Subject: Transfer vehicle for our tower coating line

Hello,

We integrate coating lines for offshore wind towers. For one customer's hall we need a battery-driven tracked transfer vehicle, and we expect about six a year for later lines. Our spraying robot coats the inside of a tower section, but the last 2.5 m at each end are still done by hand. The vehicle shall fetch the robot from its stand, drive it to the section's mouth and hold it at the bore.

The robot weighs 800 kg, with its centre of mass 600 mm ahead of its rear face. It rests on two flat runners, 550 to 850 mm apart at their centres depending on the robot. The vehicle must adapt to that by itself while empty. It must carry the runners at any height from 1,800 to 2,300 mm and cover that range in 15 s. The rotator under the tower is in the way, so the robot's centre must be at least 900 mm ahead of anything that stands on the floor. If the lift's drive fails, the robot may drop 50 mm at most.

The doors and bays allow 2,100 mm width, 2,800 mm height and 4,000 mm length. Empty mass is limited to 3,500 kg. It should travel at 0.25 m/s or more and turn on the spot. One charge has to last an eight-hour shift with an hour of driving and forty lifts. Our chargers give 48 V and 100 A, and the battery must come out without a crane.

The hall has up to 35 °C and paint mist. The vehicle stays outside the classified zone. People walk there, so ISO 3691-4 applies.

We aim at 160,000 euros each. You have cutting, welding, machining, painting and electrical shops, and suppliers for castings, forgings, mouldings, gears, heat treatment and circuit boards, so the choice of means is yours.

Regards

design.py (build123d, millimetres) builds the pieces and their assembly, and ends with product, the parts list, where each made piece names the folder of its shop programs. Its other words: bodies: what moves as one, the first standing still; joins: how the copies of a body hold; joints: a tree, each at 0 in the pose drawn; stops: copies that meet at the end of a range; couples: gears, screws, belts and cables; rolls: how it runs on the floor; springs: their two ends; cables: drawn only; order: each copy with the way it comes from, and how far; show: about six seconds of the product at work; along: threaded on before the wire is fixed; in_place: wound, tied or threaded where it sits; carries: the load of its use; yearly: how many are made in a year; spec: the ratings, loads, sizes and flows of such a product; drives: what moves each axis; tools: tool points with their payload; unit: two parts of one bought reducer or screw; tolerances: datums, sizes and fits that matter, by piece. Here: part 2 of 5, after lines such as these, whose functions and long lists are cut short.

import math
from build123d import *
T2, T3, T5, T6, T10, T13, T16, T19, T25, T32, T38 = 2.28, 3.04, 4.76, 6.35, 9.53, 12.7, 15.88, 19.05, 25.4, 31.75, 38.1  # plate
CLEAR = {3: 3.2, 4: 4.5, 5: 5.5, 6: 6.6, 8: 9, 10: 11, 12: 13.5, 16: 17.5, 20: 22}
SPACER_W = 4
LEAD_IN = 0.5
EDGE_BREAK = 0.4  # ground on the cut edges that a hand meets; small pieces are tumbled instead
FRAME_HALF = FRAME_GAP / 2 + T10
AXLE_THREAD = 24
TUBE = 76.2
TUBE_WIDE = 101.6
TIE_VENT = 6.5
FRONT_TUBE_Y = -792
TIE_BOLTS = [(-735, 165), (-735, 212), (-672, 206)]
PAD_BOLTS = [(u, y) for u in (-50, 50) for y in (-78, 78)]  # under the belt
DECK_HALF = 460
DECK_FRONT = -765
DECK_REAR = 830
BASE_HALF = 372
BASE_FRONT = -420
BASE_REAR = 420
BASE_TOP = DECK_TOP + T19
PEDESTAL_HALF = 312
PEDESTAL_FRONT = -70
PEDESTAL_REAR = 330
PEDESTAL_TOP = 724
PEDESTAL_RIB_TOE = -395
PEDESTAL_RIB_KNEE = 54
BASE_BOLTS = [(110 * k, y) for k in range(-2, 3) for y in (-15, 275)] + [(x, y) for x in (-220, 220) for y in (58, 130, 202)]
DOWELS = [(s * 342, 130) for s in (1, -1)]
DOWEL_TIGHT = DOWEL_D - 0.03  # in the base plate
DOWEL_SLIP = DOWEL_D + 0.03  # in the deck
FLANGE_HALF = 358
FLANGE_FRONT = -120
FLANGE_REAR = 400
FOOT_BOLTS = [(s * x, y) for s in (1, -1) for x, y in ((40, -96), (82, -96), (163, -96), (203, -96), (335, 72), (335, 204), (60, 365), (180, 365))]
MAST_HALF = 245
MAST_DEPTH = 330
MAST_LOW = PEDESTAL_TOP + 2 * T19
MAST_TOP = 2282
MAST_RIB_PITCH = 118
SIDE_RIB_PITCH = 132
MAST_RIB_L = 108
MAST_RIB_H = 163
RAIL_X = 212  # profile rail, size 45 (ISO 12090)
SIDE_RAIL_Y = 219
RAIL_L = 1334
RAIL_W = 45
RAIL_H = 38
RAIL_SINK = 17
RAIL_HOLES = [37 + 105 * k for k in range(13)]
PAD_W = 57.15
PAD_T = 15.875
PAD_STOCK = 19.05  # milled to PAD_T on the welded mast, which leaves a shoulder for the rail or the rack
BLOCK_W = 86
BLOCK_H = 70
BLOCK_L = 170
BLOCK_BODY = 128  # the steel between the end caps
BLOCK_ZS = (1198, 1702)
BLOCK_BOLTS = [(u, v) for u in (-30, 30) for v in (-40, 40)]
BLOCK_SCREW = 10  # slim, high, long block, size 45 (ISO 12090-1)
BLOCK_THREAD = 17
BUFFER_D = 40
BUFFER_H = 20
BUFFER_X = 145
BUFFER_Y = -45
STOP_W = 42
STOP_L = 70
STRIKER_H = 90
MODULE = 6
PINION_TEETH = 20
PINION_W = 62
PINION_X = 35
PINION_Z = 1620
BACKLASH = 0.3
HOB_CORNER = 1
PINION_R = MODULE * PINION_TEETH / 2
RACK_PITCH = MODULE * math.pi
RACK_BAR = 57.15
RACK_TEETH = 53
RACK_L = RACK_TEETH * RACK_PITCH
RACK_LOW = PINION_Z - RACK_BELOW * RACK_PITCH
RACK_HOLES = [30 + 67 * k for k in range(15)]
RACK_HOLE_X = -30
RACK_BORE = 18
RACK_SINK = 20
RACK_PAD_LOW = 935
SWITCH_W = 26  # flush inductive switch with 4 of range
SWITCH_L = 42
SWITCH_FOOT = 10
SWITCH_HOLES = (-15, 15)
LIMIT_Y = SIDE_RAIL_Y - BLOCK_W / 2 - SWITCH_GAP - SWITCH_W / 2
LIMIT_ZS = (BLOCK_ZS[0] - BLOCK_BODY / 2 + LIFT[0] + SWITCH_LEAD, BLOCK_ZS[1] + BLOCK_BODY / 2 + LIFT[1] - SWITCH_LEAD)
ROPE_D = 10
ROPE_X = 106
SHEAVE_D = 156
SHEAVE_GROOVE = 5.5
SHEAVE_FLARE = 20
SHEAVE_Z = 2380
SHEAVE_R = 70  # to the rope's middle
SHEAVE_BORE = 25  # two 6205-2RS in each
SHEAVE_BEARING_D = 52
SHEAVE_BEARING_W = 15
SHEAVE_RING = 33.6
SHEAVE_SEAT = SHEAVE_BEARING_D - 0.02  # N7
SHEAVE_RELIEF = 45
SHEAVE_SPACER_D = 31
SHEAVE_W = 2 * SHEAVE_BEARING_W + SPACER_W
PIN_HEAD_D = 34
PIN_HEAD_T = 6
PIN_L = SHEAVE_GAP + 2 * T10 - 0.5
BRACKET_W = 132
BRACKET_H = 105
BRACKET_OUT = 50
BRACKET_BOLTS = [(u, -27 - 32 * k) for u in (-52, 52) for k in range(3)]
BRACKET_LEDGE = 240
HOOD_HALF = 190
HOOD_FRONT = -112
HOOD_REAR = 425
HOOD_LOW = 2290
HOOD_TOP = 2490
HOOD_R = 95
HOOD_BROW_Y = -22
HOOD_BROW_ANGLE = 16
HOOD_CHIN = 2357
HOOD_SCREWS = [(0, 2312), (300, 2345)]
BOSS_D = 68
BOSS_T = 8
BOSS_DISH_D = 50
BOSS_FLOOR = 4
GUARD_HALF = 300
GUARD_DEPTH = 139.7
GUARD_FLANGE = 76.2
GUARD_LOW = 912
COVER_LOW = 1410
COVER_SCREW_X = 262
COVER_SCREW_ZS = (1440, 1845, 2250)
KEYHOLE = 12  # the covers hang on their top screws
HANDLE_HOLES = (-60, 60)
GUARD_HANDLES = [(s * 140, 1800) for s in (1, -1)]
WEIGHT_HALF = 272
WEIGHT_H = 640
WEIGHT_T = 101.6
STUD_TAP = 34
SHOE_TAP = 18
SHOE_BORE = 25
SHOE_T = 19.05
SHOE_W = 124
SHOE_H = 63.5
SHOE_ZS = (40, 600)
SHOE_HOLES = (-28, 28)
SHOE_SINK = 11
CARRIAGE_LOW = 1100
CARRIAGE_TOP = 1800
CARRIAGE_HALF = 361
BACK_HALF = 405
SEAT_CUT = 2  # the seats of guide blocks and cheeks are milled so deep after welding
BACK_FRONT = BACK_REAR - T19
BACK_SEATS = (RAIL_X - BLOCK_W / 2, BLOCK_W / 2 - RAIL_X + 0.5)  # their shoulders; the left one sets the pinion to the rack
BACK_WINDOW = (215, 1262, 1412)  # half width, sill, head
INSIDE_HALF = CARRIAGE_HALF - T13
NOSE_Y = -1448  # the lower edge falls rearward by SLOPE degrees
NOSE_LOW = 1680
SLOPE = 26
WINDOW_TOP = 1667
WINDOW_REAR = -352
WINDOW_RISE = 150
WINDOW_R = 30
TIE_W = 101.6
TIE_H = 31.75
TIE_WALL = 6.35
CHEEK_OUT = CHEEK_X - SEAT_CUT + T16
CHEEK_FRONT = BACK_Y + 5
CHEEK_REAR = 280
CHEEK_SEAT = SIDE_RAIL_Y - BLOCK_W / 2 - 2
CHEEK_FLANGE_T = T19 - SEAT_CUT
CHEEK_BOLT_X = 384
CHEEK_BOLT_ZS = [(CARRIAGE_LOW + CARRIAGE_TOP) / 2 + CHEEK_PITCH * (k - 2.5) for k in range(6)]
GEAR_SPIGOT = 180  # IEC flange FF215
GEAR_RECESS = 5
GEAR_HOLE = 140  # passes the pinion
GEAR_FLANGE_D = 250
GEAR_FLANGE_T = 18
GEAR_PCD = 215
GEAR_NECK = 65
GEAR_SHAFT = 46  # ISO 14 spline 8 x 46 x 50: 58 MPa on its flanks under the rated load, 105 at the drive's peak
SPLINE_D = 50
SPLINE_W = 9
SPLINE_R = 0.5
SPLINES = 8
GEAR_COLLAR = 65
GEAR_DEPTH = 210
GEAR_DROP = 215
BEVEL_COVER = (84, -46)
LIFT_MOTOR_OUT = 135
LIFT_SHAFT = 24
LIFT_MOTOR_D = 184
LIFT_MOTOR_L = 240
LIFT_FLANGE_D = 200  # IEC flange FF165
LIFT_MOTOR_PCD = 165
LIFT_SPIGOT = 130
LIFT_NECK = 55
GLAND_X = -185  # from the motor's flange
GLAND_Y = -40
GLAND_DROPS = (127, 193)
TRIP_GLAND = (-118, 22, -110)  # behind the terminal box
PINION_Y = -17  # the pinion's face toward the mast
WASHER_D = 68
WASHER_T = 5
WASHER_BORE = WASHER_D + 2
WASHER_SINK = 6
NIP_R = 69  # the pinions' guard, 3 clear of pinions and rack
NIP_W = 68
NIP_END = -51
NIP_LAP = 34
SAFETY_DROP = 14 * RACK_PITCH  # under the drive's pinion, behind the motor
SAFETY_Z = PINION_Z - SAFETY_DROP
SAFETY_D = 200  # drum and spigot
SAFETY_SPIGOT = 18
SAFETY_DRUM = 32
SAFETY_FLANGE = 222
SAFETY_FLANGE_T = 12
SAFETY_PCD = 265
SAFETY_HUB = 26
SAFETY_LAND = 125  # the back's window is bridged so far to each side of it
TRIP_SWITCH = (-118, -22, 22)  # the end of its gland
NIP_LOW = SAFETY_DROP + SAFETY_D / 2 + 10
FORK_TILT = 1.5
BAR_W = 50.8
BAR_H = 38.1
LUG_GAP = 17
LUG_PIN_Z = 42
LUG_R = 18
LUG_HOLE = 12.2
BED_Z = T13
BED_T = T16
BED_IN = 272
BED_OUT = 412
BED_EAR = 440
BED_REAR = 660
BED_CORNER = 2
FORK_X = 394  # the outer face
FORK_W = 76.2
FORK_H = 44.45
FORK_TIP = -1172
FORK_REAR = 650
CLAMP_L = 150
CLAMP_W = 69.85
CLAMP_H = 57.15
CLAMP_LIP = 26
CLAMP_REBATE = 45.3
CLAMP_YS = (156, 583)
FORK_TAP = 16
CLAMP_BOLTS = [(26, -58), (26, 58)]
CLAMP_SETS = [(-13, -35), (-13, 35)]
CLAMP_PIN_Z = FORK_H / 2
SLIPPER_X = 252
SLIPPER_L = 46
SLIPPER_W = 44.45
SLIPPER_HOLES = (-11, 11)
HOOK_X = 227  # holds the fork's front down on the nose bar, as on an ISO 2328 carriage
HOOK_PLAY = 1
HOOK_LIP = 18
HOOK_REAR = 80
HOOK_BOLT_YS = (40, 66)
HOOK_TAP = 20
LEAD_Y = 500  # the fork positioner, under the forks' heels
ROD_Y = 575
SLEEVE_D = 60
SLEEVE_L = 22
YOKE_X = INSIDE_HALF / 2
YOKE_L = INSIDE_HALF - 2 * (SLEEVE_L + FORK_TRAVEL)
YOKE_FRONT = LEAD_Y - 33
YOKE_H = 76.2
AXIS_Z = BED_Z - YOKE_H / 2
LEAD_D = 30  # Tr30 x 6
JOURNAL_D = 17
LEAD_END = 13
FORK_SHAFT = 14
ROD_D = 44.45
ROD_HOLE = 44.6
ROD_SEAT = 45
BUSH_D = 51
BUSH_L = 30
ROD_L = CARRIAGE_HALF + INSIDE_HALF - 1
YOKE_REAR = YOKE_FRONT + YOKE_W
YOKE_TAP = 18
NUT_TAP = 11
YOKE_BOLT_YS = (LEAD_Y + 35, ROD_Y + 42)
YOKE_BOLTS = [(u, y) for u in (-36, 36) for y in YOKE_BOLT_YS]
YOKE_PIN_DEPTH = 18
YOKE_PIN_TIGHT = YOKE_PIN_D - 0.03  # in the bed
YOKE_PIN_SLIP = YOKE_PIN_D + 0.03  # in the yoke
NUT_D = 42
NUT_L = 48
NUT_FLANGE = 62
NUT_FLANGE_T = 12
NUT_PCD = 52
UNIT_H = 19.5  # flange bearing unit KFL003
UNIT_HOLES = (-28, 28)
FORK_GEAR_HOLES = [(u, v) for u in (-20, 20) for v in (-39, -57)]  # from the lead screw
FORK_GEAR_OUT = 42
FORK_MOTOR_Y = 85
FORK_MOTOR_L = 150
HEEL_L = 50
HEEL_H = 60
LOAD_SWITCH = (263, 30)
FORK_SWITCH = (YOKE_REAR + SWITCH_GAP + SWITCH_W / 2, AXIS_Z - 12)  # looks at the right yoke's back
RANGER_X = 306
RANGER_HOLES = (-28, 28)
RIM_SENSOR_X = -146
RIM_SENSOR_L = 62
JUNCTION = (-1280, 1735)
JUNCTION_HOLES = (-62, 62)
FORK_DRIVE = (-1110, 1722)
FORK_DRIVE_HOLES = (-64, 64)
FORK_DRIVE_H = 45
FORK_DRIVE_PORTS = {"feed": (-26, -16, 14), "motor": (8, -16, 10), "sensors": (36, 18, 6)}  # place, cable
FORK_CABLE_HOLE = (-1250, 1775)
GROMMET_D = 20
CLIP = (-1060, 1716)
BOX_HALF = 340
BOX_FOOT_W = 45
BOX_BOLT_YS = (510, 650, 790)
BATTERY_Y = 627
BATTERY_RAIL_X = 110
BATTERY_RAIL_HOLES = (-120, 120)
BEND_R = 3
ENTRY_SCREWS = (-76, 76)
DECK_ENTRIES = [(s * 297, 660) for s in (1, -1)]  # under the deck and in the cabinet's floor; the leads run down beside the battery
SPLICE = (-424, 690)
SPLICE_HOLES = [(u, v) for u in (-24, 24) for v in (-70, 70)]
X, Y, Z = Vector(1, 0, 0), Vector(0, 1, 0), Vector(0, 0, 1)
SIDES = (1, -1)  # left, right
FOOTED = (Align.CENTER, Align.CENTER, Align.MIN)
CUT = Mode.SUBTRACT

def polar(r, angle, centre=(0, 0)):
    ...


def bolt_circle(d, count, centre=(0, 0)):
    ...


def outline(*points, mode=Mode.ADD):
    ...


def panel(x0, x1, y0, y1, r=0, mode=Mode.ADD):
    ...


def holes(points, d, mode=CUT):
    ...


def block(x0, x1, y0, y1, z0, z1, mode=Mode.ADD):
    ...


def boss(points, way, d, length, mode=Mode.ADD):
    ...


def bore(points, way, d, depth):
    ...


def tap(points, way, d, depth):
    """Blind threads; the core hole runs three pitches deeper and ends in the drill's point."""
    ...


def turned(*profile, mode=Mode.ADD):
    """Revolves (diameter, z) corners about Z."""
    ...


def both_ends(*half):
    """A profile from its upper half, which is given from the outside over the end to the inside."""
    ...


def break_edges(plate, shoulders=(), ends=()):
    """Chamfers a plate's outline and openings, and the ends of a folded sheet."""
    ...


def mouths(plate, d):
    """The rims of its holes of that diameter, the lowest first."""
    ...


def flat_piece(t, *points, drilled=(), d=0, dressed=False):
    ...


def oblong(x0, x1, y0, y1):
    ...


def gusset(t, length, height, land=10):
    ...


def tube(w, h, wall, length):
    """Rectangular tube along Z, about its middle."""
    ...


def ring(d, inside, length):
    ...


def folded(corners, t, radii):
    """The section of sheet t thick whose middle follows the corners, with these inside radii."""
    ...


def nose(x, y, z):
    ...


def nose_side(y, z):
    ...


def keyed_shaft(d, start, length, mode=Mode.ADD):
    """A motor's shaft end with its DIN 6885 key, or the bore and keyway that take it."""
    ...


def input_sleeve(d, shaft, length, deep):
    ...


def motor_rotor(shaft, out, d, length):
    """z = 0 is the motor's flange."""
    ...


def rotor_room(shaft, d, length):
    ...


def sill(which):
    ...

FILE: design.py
def make_middle_sill():
    return sill("middle")


def make_rear_sill():
    return sill("rear")


def cap(w):
    with BuildPart() as p:
        with BuildSketch():
            RectangleRounded(w - 4, TUBE - 4, 8)
        extrude(amount=T6)
    return p.part


def make_tube_cap():
    return cap(TUBE_WIDE)


def make_sill_cap():
    return cap(TUBE)


def make_tie_plate():
    front, rear = FRONT_TUBE_Y - 48, FRONT_TUBE_Y + 48
    return flat_piece(T13, (front, 326), (rear, 326), (-610, 226), (-610, 212), (-725, 140), (-762, 140), (-762, 205), (front, 232),
        drilled=TIE_BOLTS, d=CLEAR[12])


def make_track_pad():
    return flat_piece(T10, *oblong(-FRAME_HALF, FRAME_HALF, -150, 106), drilled=PAD_BOLTS, d=CLEAR[20])


def entry_window():
    return ENTRY_SCREWS[0] + 16, ENTRY_SCREWS[1] - 16, -14, 14, 8


def entry_windows():
    with Locations(*[Location(c, 90) for c in DECK_ENTRIES]):
        panel(*entry_window(), mode=CUT)


ENTRY_TAPS = [(x, y + u) for x, y in DECK_ENTRIES for u in ENTRY_SCREWS]
BATTERY_RAIL_SCREWS = [(s * BATTERY_RAIL_X, BATTERY_Y + y) for s in SIDES for y in BATTERY_RAIL_HOLES]
DECK_TAPS = {
    6: ENTRY_TAPS + [(SPLICE[0] + u, SPLICE[1] + v) for u, v in SPLICE_HOLES],
    8: [(s * (BOX_HALF + BOX_FOOT_W / 2), y) for s in SIDES for y in BOX_BOLT_YS] + BATTERY_RAIL_SCREWS,
}


def make_deck():
    with BuildPart() as p:
        with BuildSketch():
            panel(-DECK_HALF, DECK_HALF, DECK_FRONT, DECK_REAR, 10)
            holes(BASE_BOLTS, CLEAR[20])
            holes(DOWELS, DOWEL_SLIP)
            for d, points in DECK_TAPS.items():
                holes(points, d)
            entry_windows()
        extrude(amount=T10)
        break_edges(p)
    return p.part


# ---------------------------------------------------------------- pedestal
PEDESTAL_H = PEDESTAL_TOP - BASE_TOP


def make_base_plate():
    with BuildPart() as p:
        with BuildSketch():
            panel(-BASE_HALF, BASE_HALF, BASE_FRONT, BASE_REAR)
            holes(BASE_BOLTS, CLEAR[20])
            holes(DOWELS, DOWEL_TIGHT)
        extrude(amount=T19)
        break_edges(p)
    return p.part


def dowel(d, length):
    with BuildPart() as p:
        turned((0, 0), (d - 1, 0), (d + 0.012, 2), (d + 0.012, length - 2), (d - 1, length), (0, length))
    return p.part


def make_pedestal_wall():
    return flat_piece(T19, *oblong(-PEDESTAL_HALF, PEDESTAL_HALF, 0, PEDESTAL_H), dressed=True)


def make_pedestal_side():
    return flat_piece(T19, *oblong(PEDESTAL_FRONT + T19, PEDESTAL_REAR - T19, 0, PEDESTAL_H))


def make_pedestal_rib():
    return flat_piece(T19, (PEDESTAL_FRONT, 0), (PEDESTAL_FRONT, PEDESTAL_H), (FLANGE_FRONT + 4, PEDESTAL_H), (PEDESTAL_RIB_TOE, PEDESTAL_RIB_KNEE),
        (PEDESTAL_RIB_TOE, 0), dressed=True)


def make_pedestal_flange():
    with BuildPart() as p:
        with BuildSketch():
            panel(-FLANGE_HALF, FLANGE_HALF, FLANGE_FRONT, FLANGE_REAR)
            panel(-255, 255, -42, 302, 15, CUT)  # the way to the base bolts
            holes(FOOT_BOLTS, 16)
        extrude(amount=T19)
    return p.part


# ---------------------------------------------------------------- mast
MAST_H = MAST_TOP - T13 - MAST_LOW
BRACKET_TAPS = [(s * ROPE_X + u, MAST_TOP + v - MAST_LOW) for s in SIDES for u, v in BRACKET_BOLTS]


def make_mast_foot():
    with BuildPart() as p:
        with BuildSketch():
            panel(-FLANGE_HALF, FLANGE_HALF, FLANGE_FRONT, FLANGE_REAR)
            panel(-200, 200, 45, MAST_DEPTH - 45, 50, CUT)
            holes(FOOT_BOLTS, CLEAR[16])
        extrude(amount=T19)
        break_edges(p)
    return p.part


def make_mast_wall():
    return flat_piece(T13, *oblong(-MAST_HALF, MAST_HALF, 0, MAST_H), drilled=BRACKET_TAPS, d=10, dressed=True)


def make_left_mast_side():
    return flat_piece(T13, *oblong(T13, MAST_DEPTH - T13, 0, MAST_H))


def make_right_mast_side():
    """Carries the two limit switches."""
    return flat_piece(T13, *oblong(T13, MAST_DEPTH - T13, 0, MAST_H), drilled=[(LIMIT_Y, z + v - MAST_LOW) for z in LIMIT_ZS for v in SWITCH_HOLES],
        d=4)


def make_mast_cap():
    return flat_piece(T13, *oblong(-MAST_HALF, MAST_HALF, 0, MAST_DEPTH), dressed=True)


def make_mast_rib():
    return flat_piece(T13, (0, 0), (MAST_RIB_L, 0), (MAST_RIB_L, 70), (45, MAST_RIB_H), (0, MAST_RIB_H))


SHELF_X = 1.5 * MAST_RIB_PITCH


def make_buffer_shelf():
    half = (MAST_RIB_PITCH - T13) / 2
    return flat_piece(T13, *oblong(-half, half, -STOP_L, 0), drilled=[(BUFFER_X - SHELF_X, BUFFER_Y)], d=8)


def make_shelf_gusset():
    return gusset(T10, 55, 75)


def make_side_shelf():
    half = (SIDE_RIB_PITCH - T13) / 2
    return flat_piece(T10, *oblong(-30, 30, -half, half))


def make_buffer_lug():
    return flat_piece(T19, *oblong(-STOP_W / 2, STOP_W / 2, -STOP_L, 0), drilled=[(0, BUFFER_Y)], d=8)


def make_striker():
    """Stands on edge; its root lies above the back's lower edge, so that it is welded all round."""
    reach = STOP_L - 6
    return flat_piece(T32, (0, 10), (8, 10), (18, 0), (reach, 0), (reach, STRIKER_H), (0, STRIKER_H))


def make_buffer():
    with BuildPart() as p:
        turned((0, -10), (8, -10), (8, 0), (BUFFER_D, 0), (BUFFER_D, BUFFER_H - 3), (BUFFER_D - 6, BUFFER_H), (0, BUFFER_H))
    return p.part


def pad(length, seat, points, d):
    """Bright flat bar along Y, tapped through; its seat is milled between these two x."""
    with BuildPart() as p:
        block(-PAD_W / 2, PAD_W / 2, 0, length, 0, PAD_STOCK)
        block(*seat, 0, length, PAD_T, PAD_STOCK, CUT)
        bore([(*c, 0) for c in points], Z, d, PAD_STOCK)
    return p.part


RAIL_SEAT, RACK_SEAT = (-PAD_W / 2, RAIL_W / 2), (MODULE - RACK_BAR - RACK_HOLE_X, PAD_W / 2)
RACK_PAD_L = RACK_LOW + RACK_L - RACK_PAD_LOW


def make_rail_pad():
    return pad(RAIL_L, RAIL_SEAT, [(0, y) for y in RAIL_HOLES], 12)


def make_rack_pad():
    return pad(RACK_PAD_L, RACK_SEAT, [(0, RACK_LOW + y - RACK_PAD_LOW) for y in RACK_HOLES], 10)


def rail_section(play=0.0, mode=Mode.ADD):
    half = [(RAIL_W / 2 + play, -play), (RAIL_W / 2 + play, 11), (17 + play, 17), (17 + play, 22), (RAIL_W / 2 + play, 28), (RAIL_W / 2 + play, 34),
        (18 + play, RAIL_H + play)]
    outline(*half, *[(-x, z) for x, z in half[::-1]], mode=mode)


def make_rail():
    with BuildPart() as p:
        with BuildSketch(Plane.XZ):
            rail_section()
        extrude(amount=-RAIL_L)
        bore([(0, y, 0) for y in RAIL_HOLES], Z, 14, RAIL_H)
        bore([(0, y, RAIL_H) for y in RAIL_HOLES], -Z, 20, RAIL_SINK)
    return p.part


def make_guide_block():
    """Long ball block with end caps and wipers; z = 0 is the rail's foot."""
    with BuildPart() as p:
        block(-BLOCK_W / 2, BLOCK_W / 2, -BLOCK_BODY / 2, BLOCK_BODY / 2, 9.5, BLOCK_H)
        block(-BLOCK_W / 2 + 1, BLOCK_W / 2 - 1, -BLOCK_L / 2, BLOCK_L / 2, 9.5, BLOCK_H - 4)
        with BuildSketch(Plane.XZ):
            rail_section(0.05)
        extrude(amount=BLOCK_L, both=True, mode=CUT)
        bore([(*c, BLOCK_H) for c in BLOCK_BOLTS], -Z, BLOCK_SCREW, BLOCK_THREAD)
    return p.part


def make_rack():
    """Along Y, teeth toward +x, x = 0 on the pitch line, a tooth at each whole pitch."""
    slant, gap = math.tan(math.radians(20)), RACK_PITCH / 4 + BACKLASH / 4
    root, tip = gap - 1.25 * MODULE * slant, gap + MODULE * slant
    with BuildPart() as p:
        with BuildSketch():
            panel(MODULE - RACK_BAR, MODULE, 0, RACK_L)
            with Locations(*[(0, (k + 0.5) * RACK_PITCH) for k in range(RACK_TEETH)]):
                outline((-1.25 * MODULE, -root), (MODULE, -tip), (MODULE, tip), (-1.25 * MODULE, root), mode=CUT)
            holes([(RACK_HOLE_X, y) for y in RACK_HOLES], CLEAR[10])
        extrude(amount=RACK_BAR)
        bore([(RACK_HOLE_X, y, RACK_BAR) for y in RACK_HOLES], -Z, RACK_BORE, RACK_SINK)
    return p.part


def make_switch(height, look=0):
    """It senses toward -x and so many degrees upward, from just under its top; its lead leaves toward +x."""
    half, lean = SWITCH_W / 2, math.tan(math.radians(look))
    with BuildPart() as p:
        block(-half, half, -SWITCH_L / 2, SWITCH_L / 2, 0, SWITCH_FOOT)
        with BuildSketch(Plane.XZ):
            outline((-half, SWITCH_FOOT), (half, SWITCH_FOOT), (half, height), ((height - SWITCH_FOOT) * lean - half, height))
        extrude(amount=8, both=True)
        with BuildSketch(Plane(((height - 8 - SWITCH_FOOT) * lean - half, 0, height - 8), x_dir=Y, z_dir=X - Z * lean)):
            Circle(6)
        extrude(amount=0.3, mode=CUT)
        bore([(0, v, 0) for v in SWITCH_HOLES], Z, CLEAR[4], SWITCH_FOOT)
    return p.part


# ---------------------------------------------------------------- head and counterweight
def make_bracket_ledge():
    """The front brackets stand on it."""
    with BuildPart() as p:
        block(-BRACKET_LEDGE / 2, BRACKET_LEDGE / 2, -T13, 0, -T10, 0)
    return p.part


def make_bracket_plate():
    return flat_piece(T13, *oblong(-BRACKET_W / 2, BRACKET_W / 2, -BRACKET_H, 0), drilled=BRACKET_BOLTS, d=CLEAR[10])


def make_bracket_shelf():
    return flat_piece(T10, *oblong(-BRACKET_W / 2, BRACKET_W / 2, -BRACKET_OUT, BRACKET_OUT))


def make_bracket_rib():
    return gusset(T10, BRACKET_OUT - T13, BRACKET_H - 6)


def make_sheave_cheek():
    foot = MAST_TOP + T10 - SHEAVE_Z
    with BuildPart() as p:
        with BuildSketch():
            Circle(32)
            outline((-BRACKET_OUT + 4, foot), (BRACKET_OUT - 4, foot), polar(32, 10), polar(32, 170))
            holes([(0, 0)], SHEAVE_BORE)
        extrude(amount=T10)
    return p.part


GROOVE_CENTRE = SHEAVE_R - ROPE_D / 2 + SHEAVE_GROOVE
SHEAVE_INSIDE = (SHEAVE_SEAT + 2 * LEAD_IN, SHEAVE_W / 2), (SHEAVE_SEAT, SHEAVE_W / 2 - LEAD_IN), (SHEAVE_SEAT, SPACER_W / 2), (SHEAVE_RELIEF,
    SPACER_W / 2)


def make_sheave():
    """Groove for 10 mm rope."""
    foot = polar(SHEAVE_GROOVE, 90 + SHEAVE_FLARE, (GROOVE_CENTRE, 0))
    lip = (SHEAVE_D / 2, foot[1] + (SHEAVE_D / 2 - foot[0]) * math.tan(math.radians(SHEAVE_FLARE)))
    half = [foot, lip, (SHEAVE_D / 2, SHEAVE_W / 2 - 1), (SHEAVE_D / 2 - 1, SHEAVE_W / 2), *[(d / 2, z) for d, z in SHEAVE_INSIDE]]
    with BuildPart() as p:
        with BuildSketch(Plane.XZ):
            with BuildLine():
                Polyline(*both_ends(*half))
                ThreePointArc(foot, (GROOVE_CENTRE - SHEAVE_GROOVE, 0), (foot[0], -foot[1]))
            make_face()
        revolve(axis=Axis.Z)
    return p.part


def make_sheave_inner_ring():
    return ring(SHEAVE_RING, SHEAVE_BORE, SHEAVE_BEARING_W)


def make_sheave_outer_ring():
    return ring(SHEAVE_BEARING_D, SHEAVE_RING + 0.5, SHEAVE_BEARING_W)


def make_sheave_spacer():
    return ring(SHEAVE_SPACER_D, SHEAVE_BORE + 0.2, SPACER_W)


PIN_OUTSIDE = (PIN_HEAD_D, -PIN_HEAD_T), (PIN_HEAD_D, 0), (SHEAVE_BORE - 0.02, 0), (SHEAVE_BORE - 0.02, PIN_L - LEAD_IN), (SHEAVE_BORE - 1, PIN_L)


def make_sheave_pin():
    with BuildPart() as p:
        turned((0, -PIN_HEAD_T), *PIN_OUTSIDE, (0, PIN_L))
        tap([(0, 0, PIN_L)], -Z, 12, AXLE_THREAD)
    return p.part


def make_hood_mount():
    (y0, z0), (y1, z1) = HOOD_SCREWS
    return flat_piece(T13, (y0 - 18, MAST_TOP), (y1 + 22, MAST_TOP), (y1 + 22, z1 + 20), (y1 - 22, z1 + 20), (y1 - 60, z0 + 18), (y0 - 18, z0 + 18),
        drilled=HOOD_SCREWS, d=8)


HOOD_BROW = (HOOD_FRONT, HOOD_TOP - (HOOD_BROW_Y - HOOD_FRONT) * math.tan(math.radians(HOOD_BROW_ANGLE)))
HOOD_LINE = [(HOOD_BROW[0] + 1, HOOD_BROW[1] - T3 / 2), (HOOD_BROW_Y, HOOD_TOP - T3 / 2), (HOOD_REAR - T3 / 2, HOOD_TOP - T3 / 2),
    (HOOD_REAR - T3 / 2, HOOD_LOW)]
HOOD_RADII, HOOD_W = (BEND_R, HOOD_R - T3), 2 * (HOOD_HALF - T3)


def make_hood_side():
    with BuildPart() as p:
        with BuildSketch() as side:
            outline((HOOD_FRONT, HOOD_CHIN), HOOD_BROW, (HOOD_BROW_Y, HOOD_TOP), (HOOD_REAR, HOOD_TOP), (HOOD_REAR, HOOD_LOW), (-45, HOOD_LOW))
            fillet(side.vertices().sort_by_distance((HOOD_REAR, HOOD_TOP, 0))[0], HOOD_R)
            holes(HOOD_SCREWS, CLEAR[8])
        extrude(amount=T3)
        break_edges(p)
    return p.part


def make_hood_roof():
    with BuildPart() as p:
        extrude(folded(HOOD_LINE, T3, HOOD_RADII), amount=HOOD_W / 2, both=True)
        break_edges(p, ends=(HOOD_LINE[0], HOOD_LINE[-1]))
    return p.part


BOSS_OUTSIDE = (BOSS_D, 0), (BOSS_D, BOSS_T - 2), (BOSS_D - 4, BOSS_T)


def make_hood_boss():
    with BuildPart() as p:
        turned((CLEAR[8], 0), *BOSS_OUTSIDE, (BOSS_DISH_D, BOSS_T), (BOSS_DISH_D, BOSS_FLOOR), (CLEAR[8], BOSS_FLOOR))
    return p.part


GUARD_L = MAST_TOP - GUARD_LOW
GUARD_TAPS = [(GUARD_HALF - COVER_SCREW_X, z - (GUARD_LOW + MAST_TOP) / 2) for z in COVER_SCREW_ZS]


def guard_channel(side):
    """Guides the counterweight; its back lies on y = 0, its rear flange is tapped for the cover."""
    with BuildPart() as p:
        with BuildSketch():
            panel(-GUARD_DEPTH / 2, GUARD_DEPTH / 2, 0, GUARD_FLANGE)
            panel(T6 - GUARD_DEPTH / 2, GUARD_DEPTH / 2 - T6, T6, GUARD_FLANGE, mode=CUT)
        extrude(amount=GUARD_L / 2, both=True)
        break_edges(p)
        bore([(side * GUARD_DEPTH / 2, u, z) for u, z in GUARD_TAPS], X * -side, 6, T6)
    return p.part


def make_left_guard():
    return guard_channel(1)


def make_right_guard():
    return guard_channel(-1)


def make_guard_floor():
    """Catches the counterweight if the ropes part."""
    return flat_piece(T13, *oblong(-GUARD_FLANGE / 2, GUARD_FLANGE / 2, -GUARD_DEPTH / 2, GUARD_DEPTH / 2))


COVER_SCREWS = [(s * COVER_SCREW_X, z) for s in SIDES for z in COVER_SCREW_ZS]


def keyholes(points, down, mode=CUT):
    """The screw's head passes the large end, which lies that way (degrees)."""
    with Locations(*[Location(c, down) for c in points]):
        Circle(CLEAR[6] / 2, mode=mode)
        outline(*oblong(0, KEYHOLE, -CLEAR[6] / 2, CLEAR[6] / 2), mode=mode)
        holes([(KEYHOLE, 0)], KEYHOLE, mode)


def make_guard_cover():
    with BuildPart() as p:
        with BuildSketch():
            panel(4 - GUARD_HALF, GUARD_HALF - 4, COVER_LOW, MAST_TOP)
            holes([c for c in COVER_SCREWS if c[1] < COVER_SCREW_ZS[-1]] + [(x + u, z) for x, z in GUARD_HANDLES for u in HANDLE_HOLES], CLEAR[6])
            keyholes([c for c in COVER_SCREWS if c[1] == COVER_SCREW_ZS[-1]], -90)
        extrude(amount=T2)
        break_edges(p)
    return p.part


def make_handle():
    with BuildPart() as p:
        with BuildSketch(Plane.XZ) as bow:
            panel(HANDLE_HOLES[0] - 7, HANDLE_HOLES[1] + 7, 0, 44)
            panel(HANDLE_HOLES[0] + 7, HANDLE_HOLES[1] - 7, 0, 34, mode=CUT)
            fillet(bow.vertices().group_by(Axis.Y)[-1], 18)
            fillet(bow.vertices().filter_by_position(Axis.Y, 33, 35), 6)
        extrude(amount=10, both=True)
        bore([(u, 0, 0) for u in HANDLE_HOLES], Z, 6, 12)
    return p.part


def make_counterweight():
    """A flame-cut slab. Its 2.7 kN pull the nose back; the ropes lie so flat that only 0.2 to 1.3 kN of it lift."""
    with BuildPart() as p:
        block(-WEIGHT_HALF, WEIGHT_HALF, 0, WEIGHT_H, 0, WEIGHT_T)
        tap([(s * ROPE_X, WEIGHT_H, WEIGHT_T / 2) for s in SIDES], -Y, 16, STUD_TAP)
        for s in SIDES:
            tap([(s * WEIGHT_HALF, y, WEIGHT_T / 2 + v) for y in SHOE_ZS for v in SHOE_HOLES], X * -s, 8, SHOE_TAP)
    return p.part


def make_weight_shoe():
    with BuildPart() as p:
        block(-SHOE_W / 2, SHOE_W / 2, -SHOE_H / 2, SHOE_H / 2, 0, SHOE_T)
        bore([(u, 0, 0) for u in SHOE_HOLES], Z, CLEAR[8], SHOE_T)
        bore([(u, 0, SHOE_T) for u in SHOE_HOLES], -Z, SHOE_BORE, SHOE_SINK)
    return p.part


def make_rope_stud():
    with BuildPart() as p:
        turned((0, -30), (16, -30), (16, 0), (20, 0), (20, 85), (12, 100), (0, 100))
        with BuildSketch():
            RegularPolygon(12, 6, major_radius=False)
        extrude(amount=16)
    return p.part


TURNBUCKLE_L = 330
ROPE_CLIPS = (245, 300)


def make_turnbuckle():
    """Eye, turnbuckle and the rope's end with its two clips, as one fitting along Z from the eye"""
    with BuildPart() as p:
        turned((0, 10), (14, 10), (14, 50), (22, 52), (24, 70), (24, 150), (22, 168), (14, 170), (14, 205), (22, 207), (22, 222), (19, 224),
            (19, TURNBUCKLE_L - 15), (12, TURNBUCKLE_L), (0, TURNBUCKLE_L))
        for z in ROPE_CLIPS:
            block(-17, 17, -12, 12, z - 9, z + 9)
            boss([(u, -12, z) for u in (-11, 11)], -Y, 8, 14)
        boss([(-LUG_GAP / 2 + 0.5, 0, 0)], X, 30, LUG_GAP - 1)
        bore([(-LUG_GAP, 0, 0)], X, 14, 2 * LUG_GAP)
    return p.part


# ---------------------------------------------------------------- carriage
FRONT_BLOCK_BOLTS = [(s * RAIL_X + u, z + v) for s in SIDES for z in BLOCK_ZS for u, v in BLOCK_BOLTS]
SIDE_BLOCK_BOLTS = [(SIDE_RAIL_Y + u, z + v) for z in BLOCK_ZS for u, v in BLOCK_BOLTS]
CHEEK_BOLTS = [(s * CHEEK_BOLT_X, z) for s in SIDES for z in CHEEK_BOLT_ZS]
GEAR_BOLTS = bolt_circle(GEAR_PCD, 4, (PINION_X, PINION_Z))
SAFETY_BOLTS = bolt_circle(SAFETY_PCD, 4, (PINION_X, SAFETY_Z))


def lower_edge(y, rise=0):
    return y, NOSE_LOW + rise - (y - NOSE_Y) * math.tan(math.radians(SLOPE))


def edge_at(z, rise=0):
    return NOSE_Y + (NOSE_LOW + rise - z) / math.tan(math.radians(SLOPE)), z


def open_slot(w):
    """The lead screw drops into it from above."""
    with Locations(Location(nose_side(LEAD_Y, AXIS_Z + 40), 90 - FORK_TILT)):
        SlotCenterToCenter(80, w, mode=CUT)


def carriage_side(tapped, driven=False):
    """On the driven side the lead screw, the guide rod and the fork motor's cable pass through."""
    rear, under_bed = BACK_FRONT, BED_Z - 2
    level = BAR_W / 2 + (nose(0, BAR_W / 2, under_bed).Z - CARRIAGE_TOP) / math.sin(math.radians(FORK_TILT))
    with BuildPart() as p:
        with BuildSketch():
            outline((rear, CARRIAGE_LOW), (rear, CARRIAGE_TOP), nose_side(level, under_bed), nose_side(BAR_W / 2, under_bed),
                nose_side(BAR_W / 2, -BAR_H), nose_side(-BAR_W / 2, -BAR_H), (NOSE_Y, NOSE_LOW), edge_at(CARRIAGE_LOW))
            holes([nose_side(LEAD_Y + v, AXIS_Z) for v in UNIT_HOLES], 6)
            for d, points in tapped.items():
                holes(points, d)
            if driven:
                open_slot(JOURNAL_D + 3)
                holes([nose_side(ROD_Y, AXIS_Z)], ROD_SEAT)
                holes([FORK_CABLE_HOLE], GROMMET_D)
        extrude(amount=T13)
        with BuildSketch() as window:
            outline(edge_at(WINDOW_TOP, WINDOW_RISE), (WINDOW_REAR, WINDOW_TOP), lower_edge(WINDOW_REAR, WINDOW_RISE))
            fillet(window.vertices(), WINDOW_R)
        extrude(amount=T13, mode=CUT)
        break_edges(p)
        if driven:
            chamfer(mouths(p, ROD_SEAT)[0], LEAD_IN)
    return p.part


def make_left_carriage_side():
    return carriage_side({5: [(y + u, z) for (y, z), spread in ((JUNCTION, JUNCTION_HOLES), (FORK_DRIVE, FORK_DRIVE_HOLES)) for u in spread]})


def make_right_carriage_side():
    return carriage_side({5: [nose_side(LEAD_Y + u, AXIS_Z + v) for u, v in FORK_GEAR_HOLES] + [CLIP],
        4: [nose_side(FORK_SWITCH[0], FORK_SWITCH[1] + v) for v in SWITCH_HOLES]}, driven=True)

def back_blank():
    """As cut and drilled; z = 0 is its rear face."""
    half, sill, head = BACK_WINDOW
    with BuildPart() as p:
        with BuildSketch():
            panel(-BACK_HALF, BACK_HALF, CARRIAGE_LOW, CARRIAGE_TOP)
            panel(-half, PINION_X - SAFETY_LAND, sill, head, 25, CUT)
            panel(PINION_X + SAFETY_LAND, half, sill, head, 25, CUT)
            holes([(PINION_X, SAFETY_Z)], SAFETY_D)
            holes([(PINION_X, PINION_Z)], GEAR_HOLE)
            holes(FRONT_BLOCK_BOLTS, CLEAR[BLOCK_SCREW])
            holes(CHEEK_BOLTS, CLEAR[12])
            holes(GEAR_BOLTS + SAFETY_BOLTS, 12)
        extrude(amount=T19)
    return p.part


def make_carriage_back():
    with BuildPart() as p:
        add(back_blank())
        bore([(PINION_X, PINION_Z, T19)], -Z, GEAR_SPIGOT, GEAR_RECESS)
        block(BACK_SEATS[0], BACK_HALF, CARRIAGE_LOW, CARRIAGE_TOP, 0, SEAT_CUT, CUT)
        block(-BACK_HALF, BACK_SEATS[1], CARRIAGE_LOW, CARRIAGE_TOP, 0, SEAT_CUT, CUT)
        break_edges(p, shoulders=BACK_SEATS)
    return p.part


def make_nose_bar():
    with BuildPart() as p:
        block(-CARRIAGE_HALF, CARRIAGE_HALF, -BAR_W / 2, BAR_W / 2, -BAR_H, 0)
    return p.part


def make_middle_tie():
    return vented_tie([])


RANGER_TAPS = [(0, s * RANGER_X + u) for s in SIDES for u in RANGER_HOLES]


def vented_tie(taps):
    with BuildPart() as p:
        add(tube(TIE_W, TIE_H, TIE_WALL, 2 * INSIDE_HALF))
        bore([(0, -TIE_H / 2, 0)], Y, TIE_VENT, TIE_WALL + 1)
        for d, points in taps:
            bore([(u, -TIE_H / 2, x) for u, x in points], Y, d, TIE_WALL + 1)
    return p.part


def make_nose_tie():
    return vented_tie([(5, RANGER_TAPS), (6, [(0, RIM_SENSOR_X)])])


def make_rope_lug():
    with BuildPart() as p:
        with BuildSketch():
            panel(-22, 22, 0, LUG_PIN_Z - 6)
            outline((-22, LUG_PIN_Z - 6), (22, LUG_PIN_Z - 6), (22, LUG_PIN_Z + 8), (12, LUG_PIN_Z + LUG_R), (-12, LUG_PIN_Z + LUG_R),
                (-22, LUG_PIN_Z + 8))
            holes([(0, LUG_PIN_Z)], LUG_HOLE)
        extrude(amount=T10)
    return p.part


CARRIAGE_H = CARRIAGE_TOP - CARRIAGE_LOW
CARRIAGE_Z = CARRIAGE_LOW + CARRIAGE_H / 2
CHEEK_FLANGE_W = BACK_HALF - CHEEK_OUT


def cheek_blank():
    """As cut, about its mid height; z = 0 is its outer face."""
    return flat_piece(T16, *oblong(CHEEK_FRONT, CHEEK_REAR, -CARRIAGE_H / 2, CARRIAGE_H / 2),
        drilled=[(y, z - CARRIAGE_Z) for y, z in SIDE_BLOCK_BOLTS], d=CLEAR[BLOCK_SCREW])


def make_cheek():
    """Turned over, it serves the other side."""
    with BuildPart() as p:
        add(cheek_blank())
        block(CHEEK_SEAT, CHEEK_REAR, -CARRIAGE_H / 2, CARRIAGE_H / 2, T16 - SEAT_CUT, T16, CUT)
        break_edges(p, shoulders=[CHEEK_SEAT])
    return p.part


def make_cheek_flange(t=CHEEK_FLANGE_T, dressed=True):
    """Its top is faced after welding."""
    return flat_piece(t, *oblong(0, CHEEK_FLANGE_W, -CARRIAGE_H / 2, CARRIAGE_H / 2),
        drilled=[(CHEEK_BOLT_X - CHEEK_OUT, z - CARRIAGE_Z) for z in CHEEK_BOLT_ZS], d=12, dressed=dressed)


def make_cheek_gusset():
    return gusset(T10, CHEEK_FLANGE_W - 4, 190)


def tooth_space():
    """About +x, as the hob leaves it: involute flanks that run out into the curve of the hob's corner."""
    pressure, depth, half_gap = math.radians(20), 1.25 * MODULE, RACK_PITCH / 4 + BACKLASH / 4
    base, root, corner = PINION_R * math.cos(pressure), PINION_R - depth, half_gap - depth * math.tan(pressure)
    inv = lambda r: math.tan(a := math.acos(base / r)) - a
    reach = depth / math.tan(pressure)
    fillet_curve = [(math.hypot(root, u), math.atan2(u, root) - (u - corner + HOB_CORNER * (1 - u / reach) ** 2) / PINION_R)
        for u in (reach * (k / 5) for k in range(6))]
    start, tip = fillet_curve[-1][0], PINION_R + MODULE + 1
    flank = [fillet_curve[-1], *[(r, half_gap / PINION_R + inv(r) - inv(PINION_R))
        for r in (start + (tip - start) * (k / 5) ** 1.5 for k in range(1, 6))]]
    with BuildSketch(mode=Mode.PRIVATE) as space:
        with BuildLine():
            for curve, end in ((fillet_curve, 0), (flank, -1)):
                sides = [[polar(r, s * math.degrees(a)) for r, a in curve] for s in SIDES]
                for side in sides:
                    Spline(*side)
                Line(sides[0][end], sides[1][end])
        make_face()
    return space.sketch


def spline(play):
    """The hub's profile, or the shaft's with that play; they centre on the small diameter."""
    with BuildSketch(mode=Mode.PRIVATE) as profile:
        Circle((GEAR_SHAFT - play) / 2)
        with PolarLocations(0, SPLINES):
            RectangleRounded(SPLINE_D - 10 * play, SPLINE_W - 2 * play, SPLINE_R)
    return profile.sketch


def make_pinion():
    gap = tooth_space()
    with BuildPart() as p:
        with BuildSketch():
            Circle(PINION_R + MODULE)
            with PolarLocations(0, PINION_TEETH):
                add(gap, mode=CUT)
            add(spline(0), mode=CUT)
        extrude(amount=PINION_W)
        bore([(0, 0, 0)], Z, WASHER_BORE, WASHER_SINK)
        fillet(p.edges().filter_by(GeomType.CIRCLE).sort_by_distance((WASHER_BORE / 2, 0, WASHER_SINK))[0], 0.8)
    return p.part


NIP_LINE = [(NIP_END, -NIP_LOW - T2 / 2), (NIP_R + T2 / 2, -NIP_LOW - T2 / 2), (NIP_R + T2 / 2, NIP_R + T2 / 2), (NIP_END, NIP_R + T2 / 2)]


def make_pinion_guard():
    """Keeps fingers out of both meshes; it is open only toward the rack."""
    with BuildPart() as p:
        extrude(folded(NIP_LINE, T2, (BEND_R, BEND_R)), amount=NIP_W / 2, both=True)
    return p.part


def make_pinion_shield():
    """Fills the slot between the rack and the carriage's back."""
    with BuildPart() as p:
        with BuildSketch():
            outline((NIP_END, -NIP_LOW - T2), (NIP_END, NIP_R + T2), (NIP_END - NIP_LAP, NIP_R - 20), (NIP_END - NIP_LAP, 20 - NIP_LOW))
            holes([(0, 0), (0, -SAFETY_DROP)], 2 * NIP_R)
        extrude(amount=T6)
    return p.part


def make_pinion_washer():
    return ring(WASHER_D, CLEAR[16], WASHER_T)


SHAFT_OUT = PINION_Y - BACK_FRONT  # from the gearbox's flange to the pinion's outer face


def make_lift_gearbox():
    """Helical-bevel gearbox; z = 0 is its flange, the output points to -z, the motor hangs at -y."""
    with BuildPart() as p:
        turned((0, -4), (GEAR_SPIGOT - 0.06, -4), (GEAR_SPIGOT - 0.06, 0), (GEAR_FLANGE_D, 0), (GEAR_FLANGE_D, GEAR_FLANGE_T), (160, GEAR_FLANGE_T),
            (160, GEAR_NECK), (0, GEAR_NECK))
        with BuildSketch(Plane.XY.offset(GEAR_NECK)):
            panel(-112, 132, 40 - GEAR_DROP, 85, 22)
        extrude(amount=GEAR_DEPTH - GEAR_NECK)
        boss([(0, 40 - GEAR_DROP, LIFT_MOTOR_OUT)], -Y, 140, 25)
        boss([(0, 15 - GEAR_DROP, LIFT_MOTOR_OUT)], -Y, LIFT_FLANGE_D, 15)
        with BuildSketch(Plane.XY.offset(GEAR_DEPTH)):  # seam of the front cover
            panel(-106, 126, 46 - GEAR_DROP, 79, 16)
            panel(-104, 124, 48 - GEAR_DROP, 77, 14, CUT)
        extrude(amount=-2, mode=CUT)
        boss([(0, 0, GEAR_DEPTH)], Z, 112, 9)  # output bearing cover
        boss([(*BEVEL_COVER, GEAR_DEPTH)], Z, 68, 5)  # bevel shaft cover, sunk in its rim
        bore([(*BEVEL_COVER, GEAR_DEPTH + 2)], Z, 58, 3)
        boss([(x, y, GEAR_DEPTH) for x in (-90, 110) for y in (62, -150)], Z, 18, 4)  # cover screws
        bore([(*c, 0) for c in bolt_circle(GEAR_PCD, 4)], Z, CLEAR[12], GEAR_FLANGE_T)
        bore([(0, 0, -4)], Z, GEAR_COLLAR + 0.2, 14)
        bore([(0, 0, 10)], Z, 100.4, 150.4)
        bore([(0, -GEAR_DROP, LIFT_MOTOR_OUT)], Y, 50.4, GEAR_DROP - 45)
        bore([(0, -GEAR_DROP, LIFT_MOTOR_OUT)], Y, LIFT_SPIGOT, 6)
        bore([(u, -GEAR_DROP, LIFT_MOTOR_OUT + v) for u, v in bolt_circle(LIFT_MOTOR_PCD, 4)], Y, 10, 15)
    return p.part


SHAFT_END = WASHER_SINK + 0.5 - SHAFT_OUT


def pinion_shaft(hub):
    """z = 0 is the flange of its unit, in which it ends at hub."""
    shoulder = PINION_W - SHAFT_OUT
    with BuildPart() as p:
        turned((0, shoulder), (GEAR_COLLAR, shoulder), (GEAR_COLLAR, 10.2), (100, 10.2), (100, hub + 0.2), (0, hub + 0.2))
        with BuildSketch(Plane.XY.offset(SHAFT_END)):
            add(spline(0.04))
        extrude(amount=shoulder - SHAFT_END)
        bore([(0, 0, SHAFT_END)], Z, 16, 36)  # DIN 332 centre hole
    return p.part


def make_lift_output():
    return pinion_shaft(160)


def make_safety_shaft():
    return pinion_shaft(SAFETY_HUB)


def make_safety_brake():
    """Sealed, with its bearings, rocker pawl, ratchet ring and sprung discs inside; z = 0 is its flange, the shaft points to -z."""
    x, y, _ = TRIP_SWITCH
    with BuildPart() as p:
        with BuildSketch():
            RectangleRounded(SAFETY_FLANGE, SAFETY_FLANGE, 16)
            holes(bolt_circle(SAFETY_PCD, 4), CLEAR[12])
        extrude(amount=SAFETY_FLANGE_T)
        turned((0, -SAFETY_SPIGOT), (SAFETY_D - 2, -SAFETY_SPIGOT), (SAFETY_D - 0.06, 1 - SAFETY_SPIGOT), (SAFETY_D - 0.06, SAFETY_DRUM - 3),
            (SAFETY_D - 6, SAFETY_DRUM), (0, SAFETY_DRUM))
        block(x - 14, 10 - SAFETY_D / 2, y + 12, y + 62, SAFETY_FLANGE_T, SAFETY_DRUM)  # trip switch
        boss([TRIP_SWITCH], Y, 14, 12)
        bore([(0, 0, -SAFETY_SPIGOT)], Z, GEAR_COLLAR + 0.2, SAFETY_SPIGOT + 10)
        bore([(0, 0, 10)], Z, 100.4, SAFETY_HUB - 9.6)
    return p.part


def make_lift_input():
    return input_sleeve(50, LIFT_SHAFT, GEAR_DROP - 7 - 50.2, 46)


def make_lift_rotor():
    return motor_rotor(LIFT_SHAFT, 50, 80, 160)


def make_lift_motor():
    """Flameproof servomotor with brake, encoder and terminal box; z = 0 is its flange."""
    with BuildPart() as p:
        turned((0, 5), (LIFT_SPIGOT - 0.04, 5), (LIFT_SPIGOT - 0.04, 0), (LIFT_FLANGE_D, 0), (LIFT_FLANGE_D, -12), (138, -12), (138, -LIFT_NECK + 10),
            (LIFT_MOTOR_D + 4, -LIFT_NECK + 10), (LIFT_MOTOR_D + 4, -LIFT_NECK - 12), (LIFT_MOTOR_D - 6, -LIFT_NECK - 12),
            (LIFT_MOTOR_D - 6, -LIFT_MOTOR_L + 4), (LIFT_MOTOR_D - 14, -LIFT_MOTOR_L), (0, -LIFT_MOTOR_L))
        with PolarLocations(78, 4):
            block(-12, 12, -5, 5, -LIFT_NECK + 10, -12)  # ribs
        block(GLAND_X + 40, -62, -88, 8, -LIFT_MOTOR_L + 5, -86)
        boss([(GLAND_X + 40, GLAND_Y, -z) for z in GLAND_DROPS], -X, 28, 40)
        boss([TRIP_GLAND], -Y, 14, 14)
        bore([(*c, 0) for c in bolt_circle(LIFT_MOTOR_PCD, 4)], -Z, CLEAR[10], 12)
        bore([(*c, -12) for c in bolt_circle(LIFT_MOTOR_PCD, 4)], -Z, 18, LIFT_MOTOR_L)  # flutes for the key
        rotor_room(LIFT_SHAFT, 80, 160)
    return p.part


# ---------------------------------------------------------------- forks
FORK_MIDDLE = FORK_X - FORK_W / 2
BED_TAPS = {10: [(FORK_MIDDLE + e * (FORK_W / 2 + u), y + v) for e in SIDES for y in CLAMP_YS for u, v in CLAMP_BOLTS],
    4: [(LOAD_SWITCH[0] + v, LOAD_SWITCH[1]) for v in SWITCH_HOLES]}


def make_fork():
    """Flat bar along Y, tapped in both edges for the clamps' heel screws."""
    with BuildPart() as p:
        block(-FORK_W / 2, FORK_W / 2, FORK_TIP, FORK_REAR, 0, FORK_H)
        chamfer(p.faces().filter_by(Axis.Y).edges(), EDGE_BREAK)
        for s in SIDES:
            tap([(s * FORK_W / 2, y, CLAMP_PIN_Z) for y in CLAMP_YS], X * -s, 8, FORK_TAP)
    return p.part


def make_fork_bed():
    """Its front stands on the slipper and carries the hook; its rear wing is held down by the yoke."""
    wing, slipper, hook = YOKE_X - YOKE_L / 2, SLIPPER_X - SLIPPER_L / 2, HOOK_X - T38 / 2
    with BuildPart() as p:
        with BuildSketch() as plan:
            outline((BED_OUT, -BAR_W / 2), (BED_OUT, BED_REAR), (BED_IN, BED_REAR), (wing, YOKE_REAR + 4), (wing, YOKE_FRONT), (BED_IN, 330),
                (BED_IN, HOOK_REAR + 40), (hook, HOOK_REAR), (hook, BAR_W / 2), (slipper, BAR_W / 2), (slipper, -BAR_W / 2))
            for y in CLAMP_YS:
                panel(BED_OUT, BED_EAR, y - CLAMP_L / 2 - 2, y + CLAMP_L / 2 + 2)
            fillet(plan.vertices(), BED_CORNER)
            holes([(YOKE_X + u, y) for u, y in YOKE_BOLTS] + [(HOOK_X, y) for y in HOOK_BOLT_YS], CLEAR[10])
            holes([(YOKE_X, y) for y in YOKE_BOLT_YS], YOKE_PIN_TIGHT)
            holes([(SLIPPER_X + u, 0) for u in SLIPPER_HOLES], CLEAR[6])
            for d, points in BED_TAPS.items():
                holes(points, d)
        extrude(amount=BED_T)
        break_edges(p)
        chamfer(mouths(p, YOKE_PIN_TIGHT), LEAD_IN)
    return p.part


def make_fork_heel():
    """Welded all round to the bed; one alone bears the tracks' 16 kN."""
    return gusset(T19, HEEL_L, HEEL_H, land=20)


def make_fork_clamp():
    """Stands against either edge of the fork at x = 0; two screws in its lip press the fork onto the bed."""
    with BuildPart() as p:
        block(-CLAMP_LIP, CLAMP_W - CLAMP_LIP, -CLAMP_L / 2, CLAMP_L / 2, 0, CLAMP_H)
        block(-CLAMP_LIP, 0, -CLAMP_L / 2, CLAMP_L / 2, 0, CLAMP_REBATE, CUT)
        bore([(*c, 0) for c in CLAMP_BOLTS], Z, CLEAR[10], CLAMP_H)
        bore([(*c, CLAMP_REBATE) for c in CLAMP_SETS], Z, 8, CLAMP_H)
        bore([(0, 0, CLAMP_PIN_Z)], X, CLEAR[8], CLAMP_W)
    return p.part


def make_slipper():
    """Bears the fork's load on the nose bar."""
    return flat_piece(T13, *oblong(-SLIPPER_L / 2, SLIPPER_L / 2, -SLIPPER_W / 2, SLIPPER_W / 2), drilled=[(u, 0) for u in SLIPPER_HOLES], d=6)


def hook_blank():
    back, under = BAR_W / 2 + HOOK_PLAY, -BAR_H - HOOK_PLAY
    return flat_piece(T38, (back, BED_Z), (back, under), (back - HOOK_LIP, under), (back - HOOK_LIP, under - HOOK_LIP),
        (back + HOOK_LIP, under - HOOK_LIP), (HOOK_REAR, -22), (HOOK_REAR, BED_Z))


def make_fork_hook():
    """Reaches under the nose bar from behind."""
    with BuildPart() as p:
        add(hook_blank())
        tap([(y, BED_Z, T38 / 2) for y in HOOK_BOLT_YS], -Y, 10, HOOK_TAP)
    return p.part


def make_fork_yoke():
    """Drawn in (y, z) about the lead screw's height."""
    with BuildPart() as p:
        block(YOKE_FRONT, YOKE_REAR, -YOKE_H / 2, YOKE_H / 2, -YOKE_L / 2, YOKE_L / 2)
        bore([(LEAD_Y, 0, -YOKE_L / 2)], Z, NUT_D, YOKE_L)
        bore([(ROD_Y, 0, -YOKE_L / 2)], Z, BUSH_D, YOKE_L)
        tap([(y, YOKE_H / 2, u) for u, y in YOKE_BOLTS], -Y, 10, YOKE_TAP)
        bore([(y, YOKE_H / 2, 0) for y in YOKE_BOLT_YS], -Y, YOKE_PIN_SLIP, YOKE_PIN_DEPTH)
        for s in SIDES:
            tap([(*c, s * YOKE_L / 2) for c in bolt_circle(NUT_PCD, 4, (LEAD_Y, 0))], Z * -s, 5, NUT_TAP)
    return p.part


BUSH_OUTSIDE = (BUSH_D - 1, 0), (BUSH_D + 0.08, 1), (BUSH_D + 0.08, BUSH_L)


def make_yoke_bush():
    with BuildPart() as p:
        turned((ROD_HOLE, 0), *BUSH_OUTSIDE, (ROD_HOLE + 1, BUSH_L), (ROD_HOLE, BUSH_L - LEAD_IN))
    return p.part


def make_guide_rod():
    """Holds the forks' heels down."""
    with BuildPart() as p:
        turned(*both_ends((ROD_D, ROD_L / 2 - 1), (ROD_D - 2, ROD_L / 2), (0, ROD_L / 2)))
    return p.part


def make_rod_socket():
    """Takes the guide rod's left end and ends the left fork's outward travel."""
    return ring(SLEEVE_D, ROD_HOLE, SLEEVE_L)


def make_stop_sleeve():
    """Two end the forks' inward travel; the third keeps the rod in and ends the right fork's outward travel."""
    with BuildPart() as p:
        add(ring(SLEEVE_D, ROD_HOLE, SLEEVE_L))
        bore([(0, 0, SLEEVE_L / 2)], X, 8, SLEEVE_D)
    return p.part


def make_set_screw(d, length):
    with BuildPart() as p:
        turned((0, 0), (d, 0), (d, 1 - length), (d - 2, -length), (0, -length))
        with BuildSketch():
            RegularPolygon(d / 4, 6, major_radius=False)
        extrude(amount=-3, mode=CUT)
    return p.part


def make_lead_screw():
    """Tr30 x 6, right-handed on one side and left-handed on the other; the thread isn't drawn."""
    shoulder, driven = INSIDE_HALF - UNIT_H, CARRIAGE_HALF + 30
    with BuildPart() as p:
        turned((0, 1 - INSIDE_HALF), (JOURNAL_D, 1 - INSIDE_HALF), (JOURNAL_D, -shoulder), (LEAD_D, -shoulder), (LEAD_D, shoulder),
            (JOURNAL_D, shoulder), (JOURNAL_D, CARRIAGE_HALF), (0, CARRIAGE_HALF))
        keyed_shaft(LEAD_END, CARRIAGE_HALF, driven - CARRIAGE_HALF)
    return p.part


def make_lead_nut():
    with BuildPart() as p:
        turned((LEAD_D + 0.1, -NUT_FLANGE_T), (NUT_FLANGE, -NUT_FLANGE_T), (NUT_FLANGE, 0), (NUT_D - 0.2, 0), (NUT_D - 0.2, NUT_L - NUT_FLANGE_T),
            (LEAD_D + 0.1, NUT_L - NUT_FLANGE_T))
        bore([(*c, 0) for c in bolt_circle(NUT_PCD, 4)], -Z, CLEAR[5], NUT_FLANGE_T)
    return p.part


def make_flange_bearing():
    with BuildPart() as p:
        with BuildSketch():
            SlotOverall(71, 18)
            holes([(u, 0) for u in UNIT_HOLES], CLEAR[6])
        extrude(amount=7)
        Cylinder(23, UNIT_H, align=FOOTED)
        bore([(0, 0, 0)], Z, 32, UNIT_H)
    return p.part


def make_flange_bearing_ring():
    return ring(31.6, JOURNAL_D, UNIT_H - 2)


def make_fork_gearbox():
    """Right-angle gearbox with a hollow output along Z; its motor lies along +x."""
    with BuildPart() as p:
        with BuildSketch():
            panel(-30, 30, -66, 0, 4)
            holes(FORK_GEAR_HOLES, CLEAR[5])
        extrude(amount=8)
        block(-30, 30, -30, 30, 0, FORK_GEAR_OUT + 30)
        block(30, FORK_MOTOR_Y, -30, 30, FORK_GEAR_OUT - 30, FORK_GEAR_OUT + 30)
        bore([(0, 0, 0)], Z, 30.4, 60.4)
        bore([(FORK_MOTOR_Y, 0, FORK_GEAR_OUT)], -X, 24.4, FORK_MOTOR_Y - 10)
        bore([(FORK_MOTOR_Y, 0, FORK_GEAR_OUT)], -X, 50, 4)
        bore([(FORK_MOTOR_Y, u, FORK_GEAR_OUT + v) for u, v in bolt_circle(70, 4)], -X, 5, 12)
    return p.part


def make_fork_output():
    return input_sleeve(30, LEAD_END, 59, 31)


def make_fork_input():
    return input_sleeve(24, FORK_SHAFT, FORK_MOTOR_Y - 5 - 15.2, 27)


def make_fork_rotor():
    return motor_rotor(FORK_SHAFT, 30, 30, 90)


def make_fork_motor():
    with BuildPart() as p:
        with BuildSketch():
            RectangleRounded(60, 60, 3)
            holes(bolt_circle(70, 4), CLEAR[5])
        extrude(amount=-7)
        with BuildSketch(Plane.XY.offset(-7)) as body:
            Rectangle(60, 60)
            chamfer(body.vertices(), 18)
        extrude(amount=7 - FORK_MOTOR_L)
        boss([(0, 0, 0)], Z, 49.96, 3)
        boss([(0, 0, -FORK_MOTOR_L)], -Z, 24, 15)  # plug
        rotor_room(FORK_SHAFT, 30, 90)
    return p.part


# ---------------------------------------------------------------- sensors, battery box and cabinet
BARREL = Location((0, 0, 36), (0, SLOPE, 0))  # level, on a foot that lies on the sloping tie
KNUCKLE = Location((0, 0, 14), (0, SLOPE, 0))  # plumb, likewise


def make_rangefinder():
    """Its lens looks toward the barrel's -x."""
    with BuildPart() as p:
        block(-18, 18, -35, 35, 0, 5)
        block(-18, 12, -10, 10, 5, 30)
        with BuildSketch(Plane(BARREL)):
            outline((-52, 0), (-52, 15), (-55, 15), (-55, 22), (-30, 22), (-30, 18), (25, 18), (25, 9), (40, 9), (40, 0))
        revolve(axis=Axis(BARREL.position, Plane(BARREL).x_dir))
        bore([(0, v, 0) for v in RANGER_HOLES], Z, CLEAR[5], 5)
    return p.part


def make_rim_sensor():
    """It looks straight down from its free end; its lead leaves at the side."""
    with BuildPart() as p:
        turned((0, -6), (6, -6), (6, 0), (20, 0), (20, 20), (0, 20))
        with BuildSketch(Plane(KNUCKLE)):
            Circle(8)
        extrude(amount=RIM_SENSOR_L)
        boss([(KNUCKLE * Pos(0, 0, 18)).position], Plane(KNUCKLE).x_dir, 10, 18)
    return p.part


def make_fork_drive():
    """Sealed, with a keyed socket of its own size for each lead."""
    with BuildPart() as p:
        block(-72, 72, -12, 12, 0, 6)
        block(-55, 55, -40, 40, 0, FORK_DRIVE_H)
        for x, y, d in FORK_DRIVE_PORTS.values():
            boss([(x, y, FORK_DRIVE_H)], Z, d + 12, 14)
        bore([(u, 0, 0) for u in FORK_DRIVE_HOLES], Z, CLEAR[5], 6)
    return p.part


JUNCTION_PORTS = [(x, y) for y in (13, -13) for x in (-36, -12, 12, 36)]


def make_junction_box():
    with BuildPart() as p:
        block(-70, 70, -12, 12, 0, 6)
        block(-54, 54, -28, 28, 0, 30)
        boss([(*c, 30) for c in JUNCTION_PORTS], Z, 17, 12)
        bore([(u, 0, 0) for u in JUNCTION_HOLES], Z, CLEAR[5], 6)
    return p.part


def make_grommet():
    with BuildPart() as p:
        turned((10.4, -T13), (GROMMET_D + 0.4, -T13), (GROMMET_D + 0.4, 0), (GROMMET_D + 8, 0), (GROMMET_D + 8, 3), (10.4, 3))
    return p.part
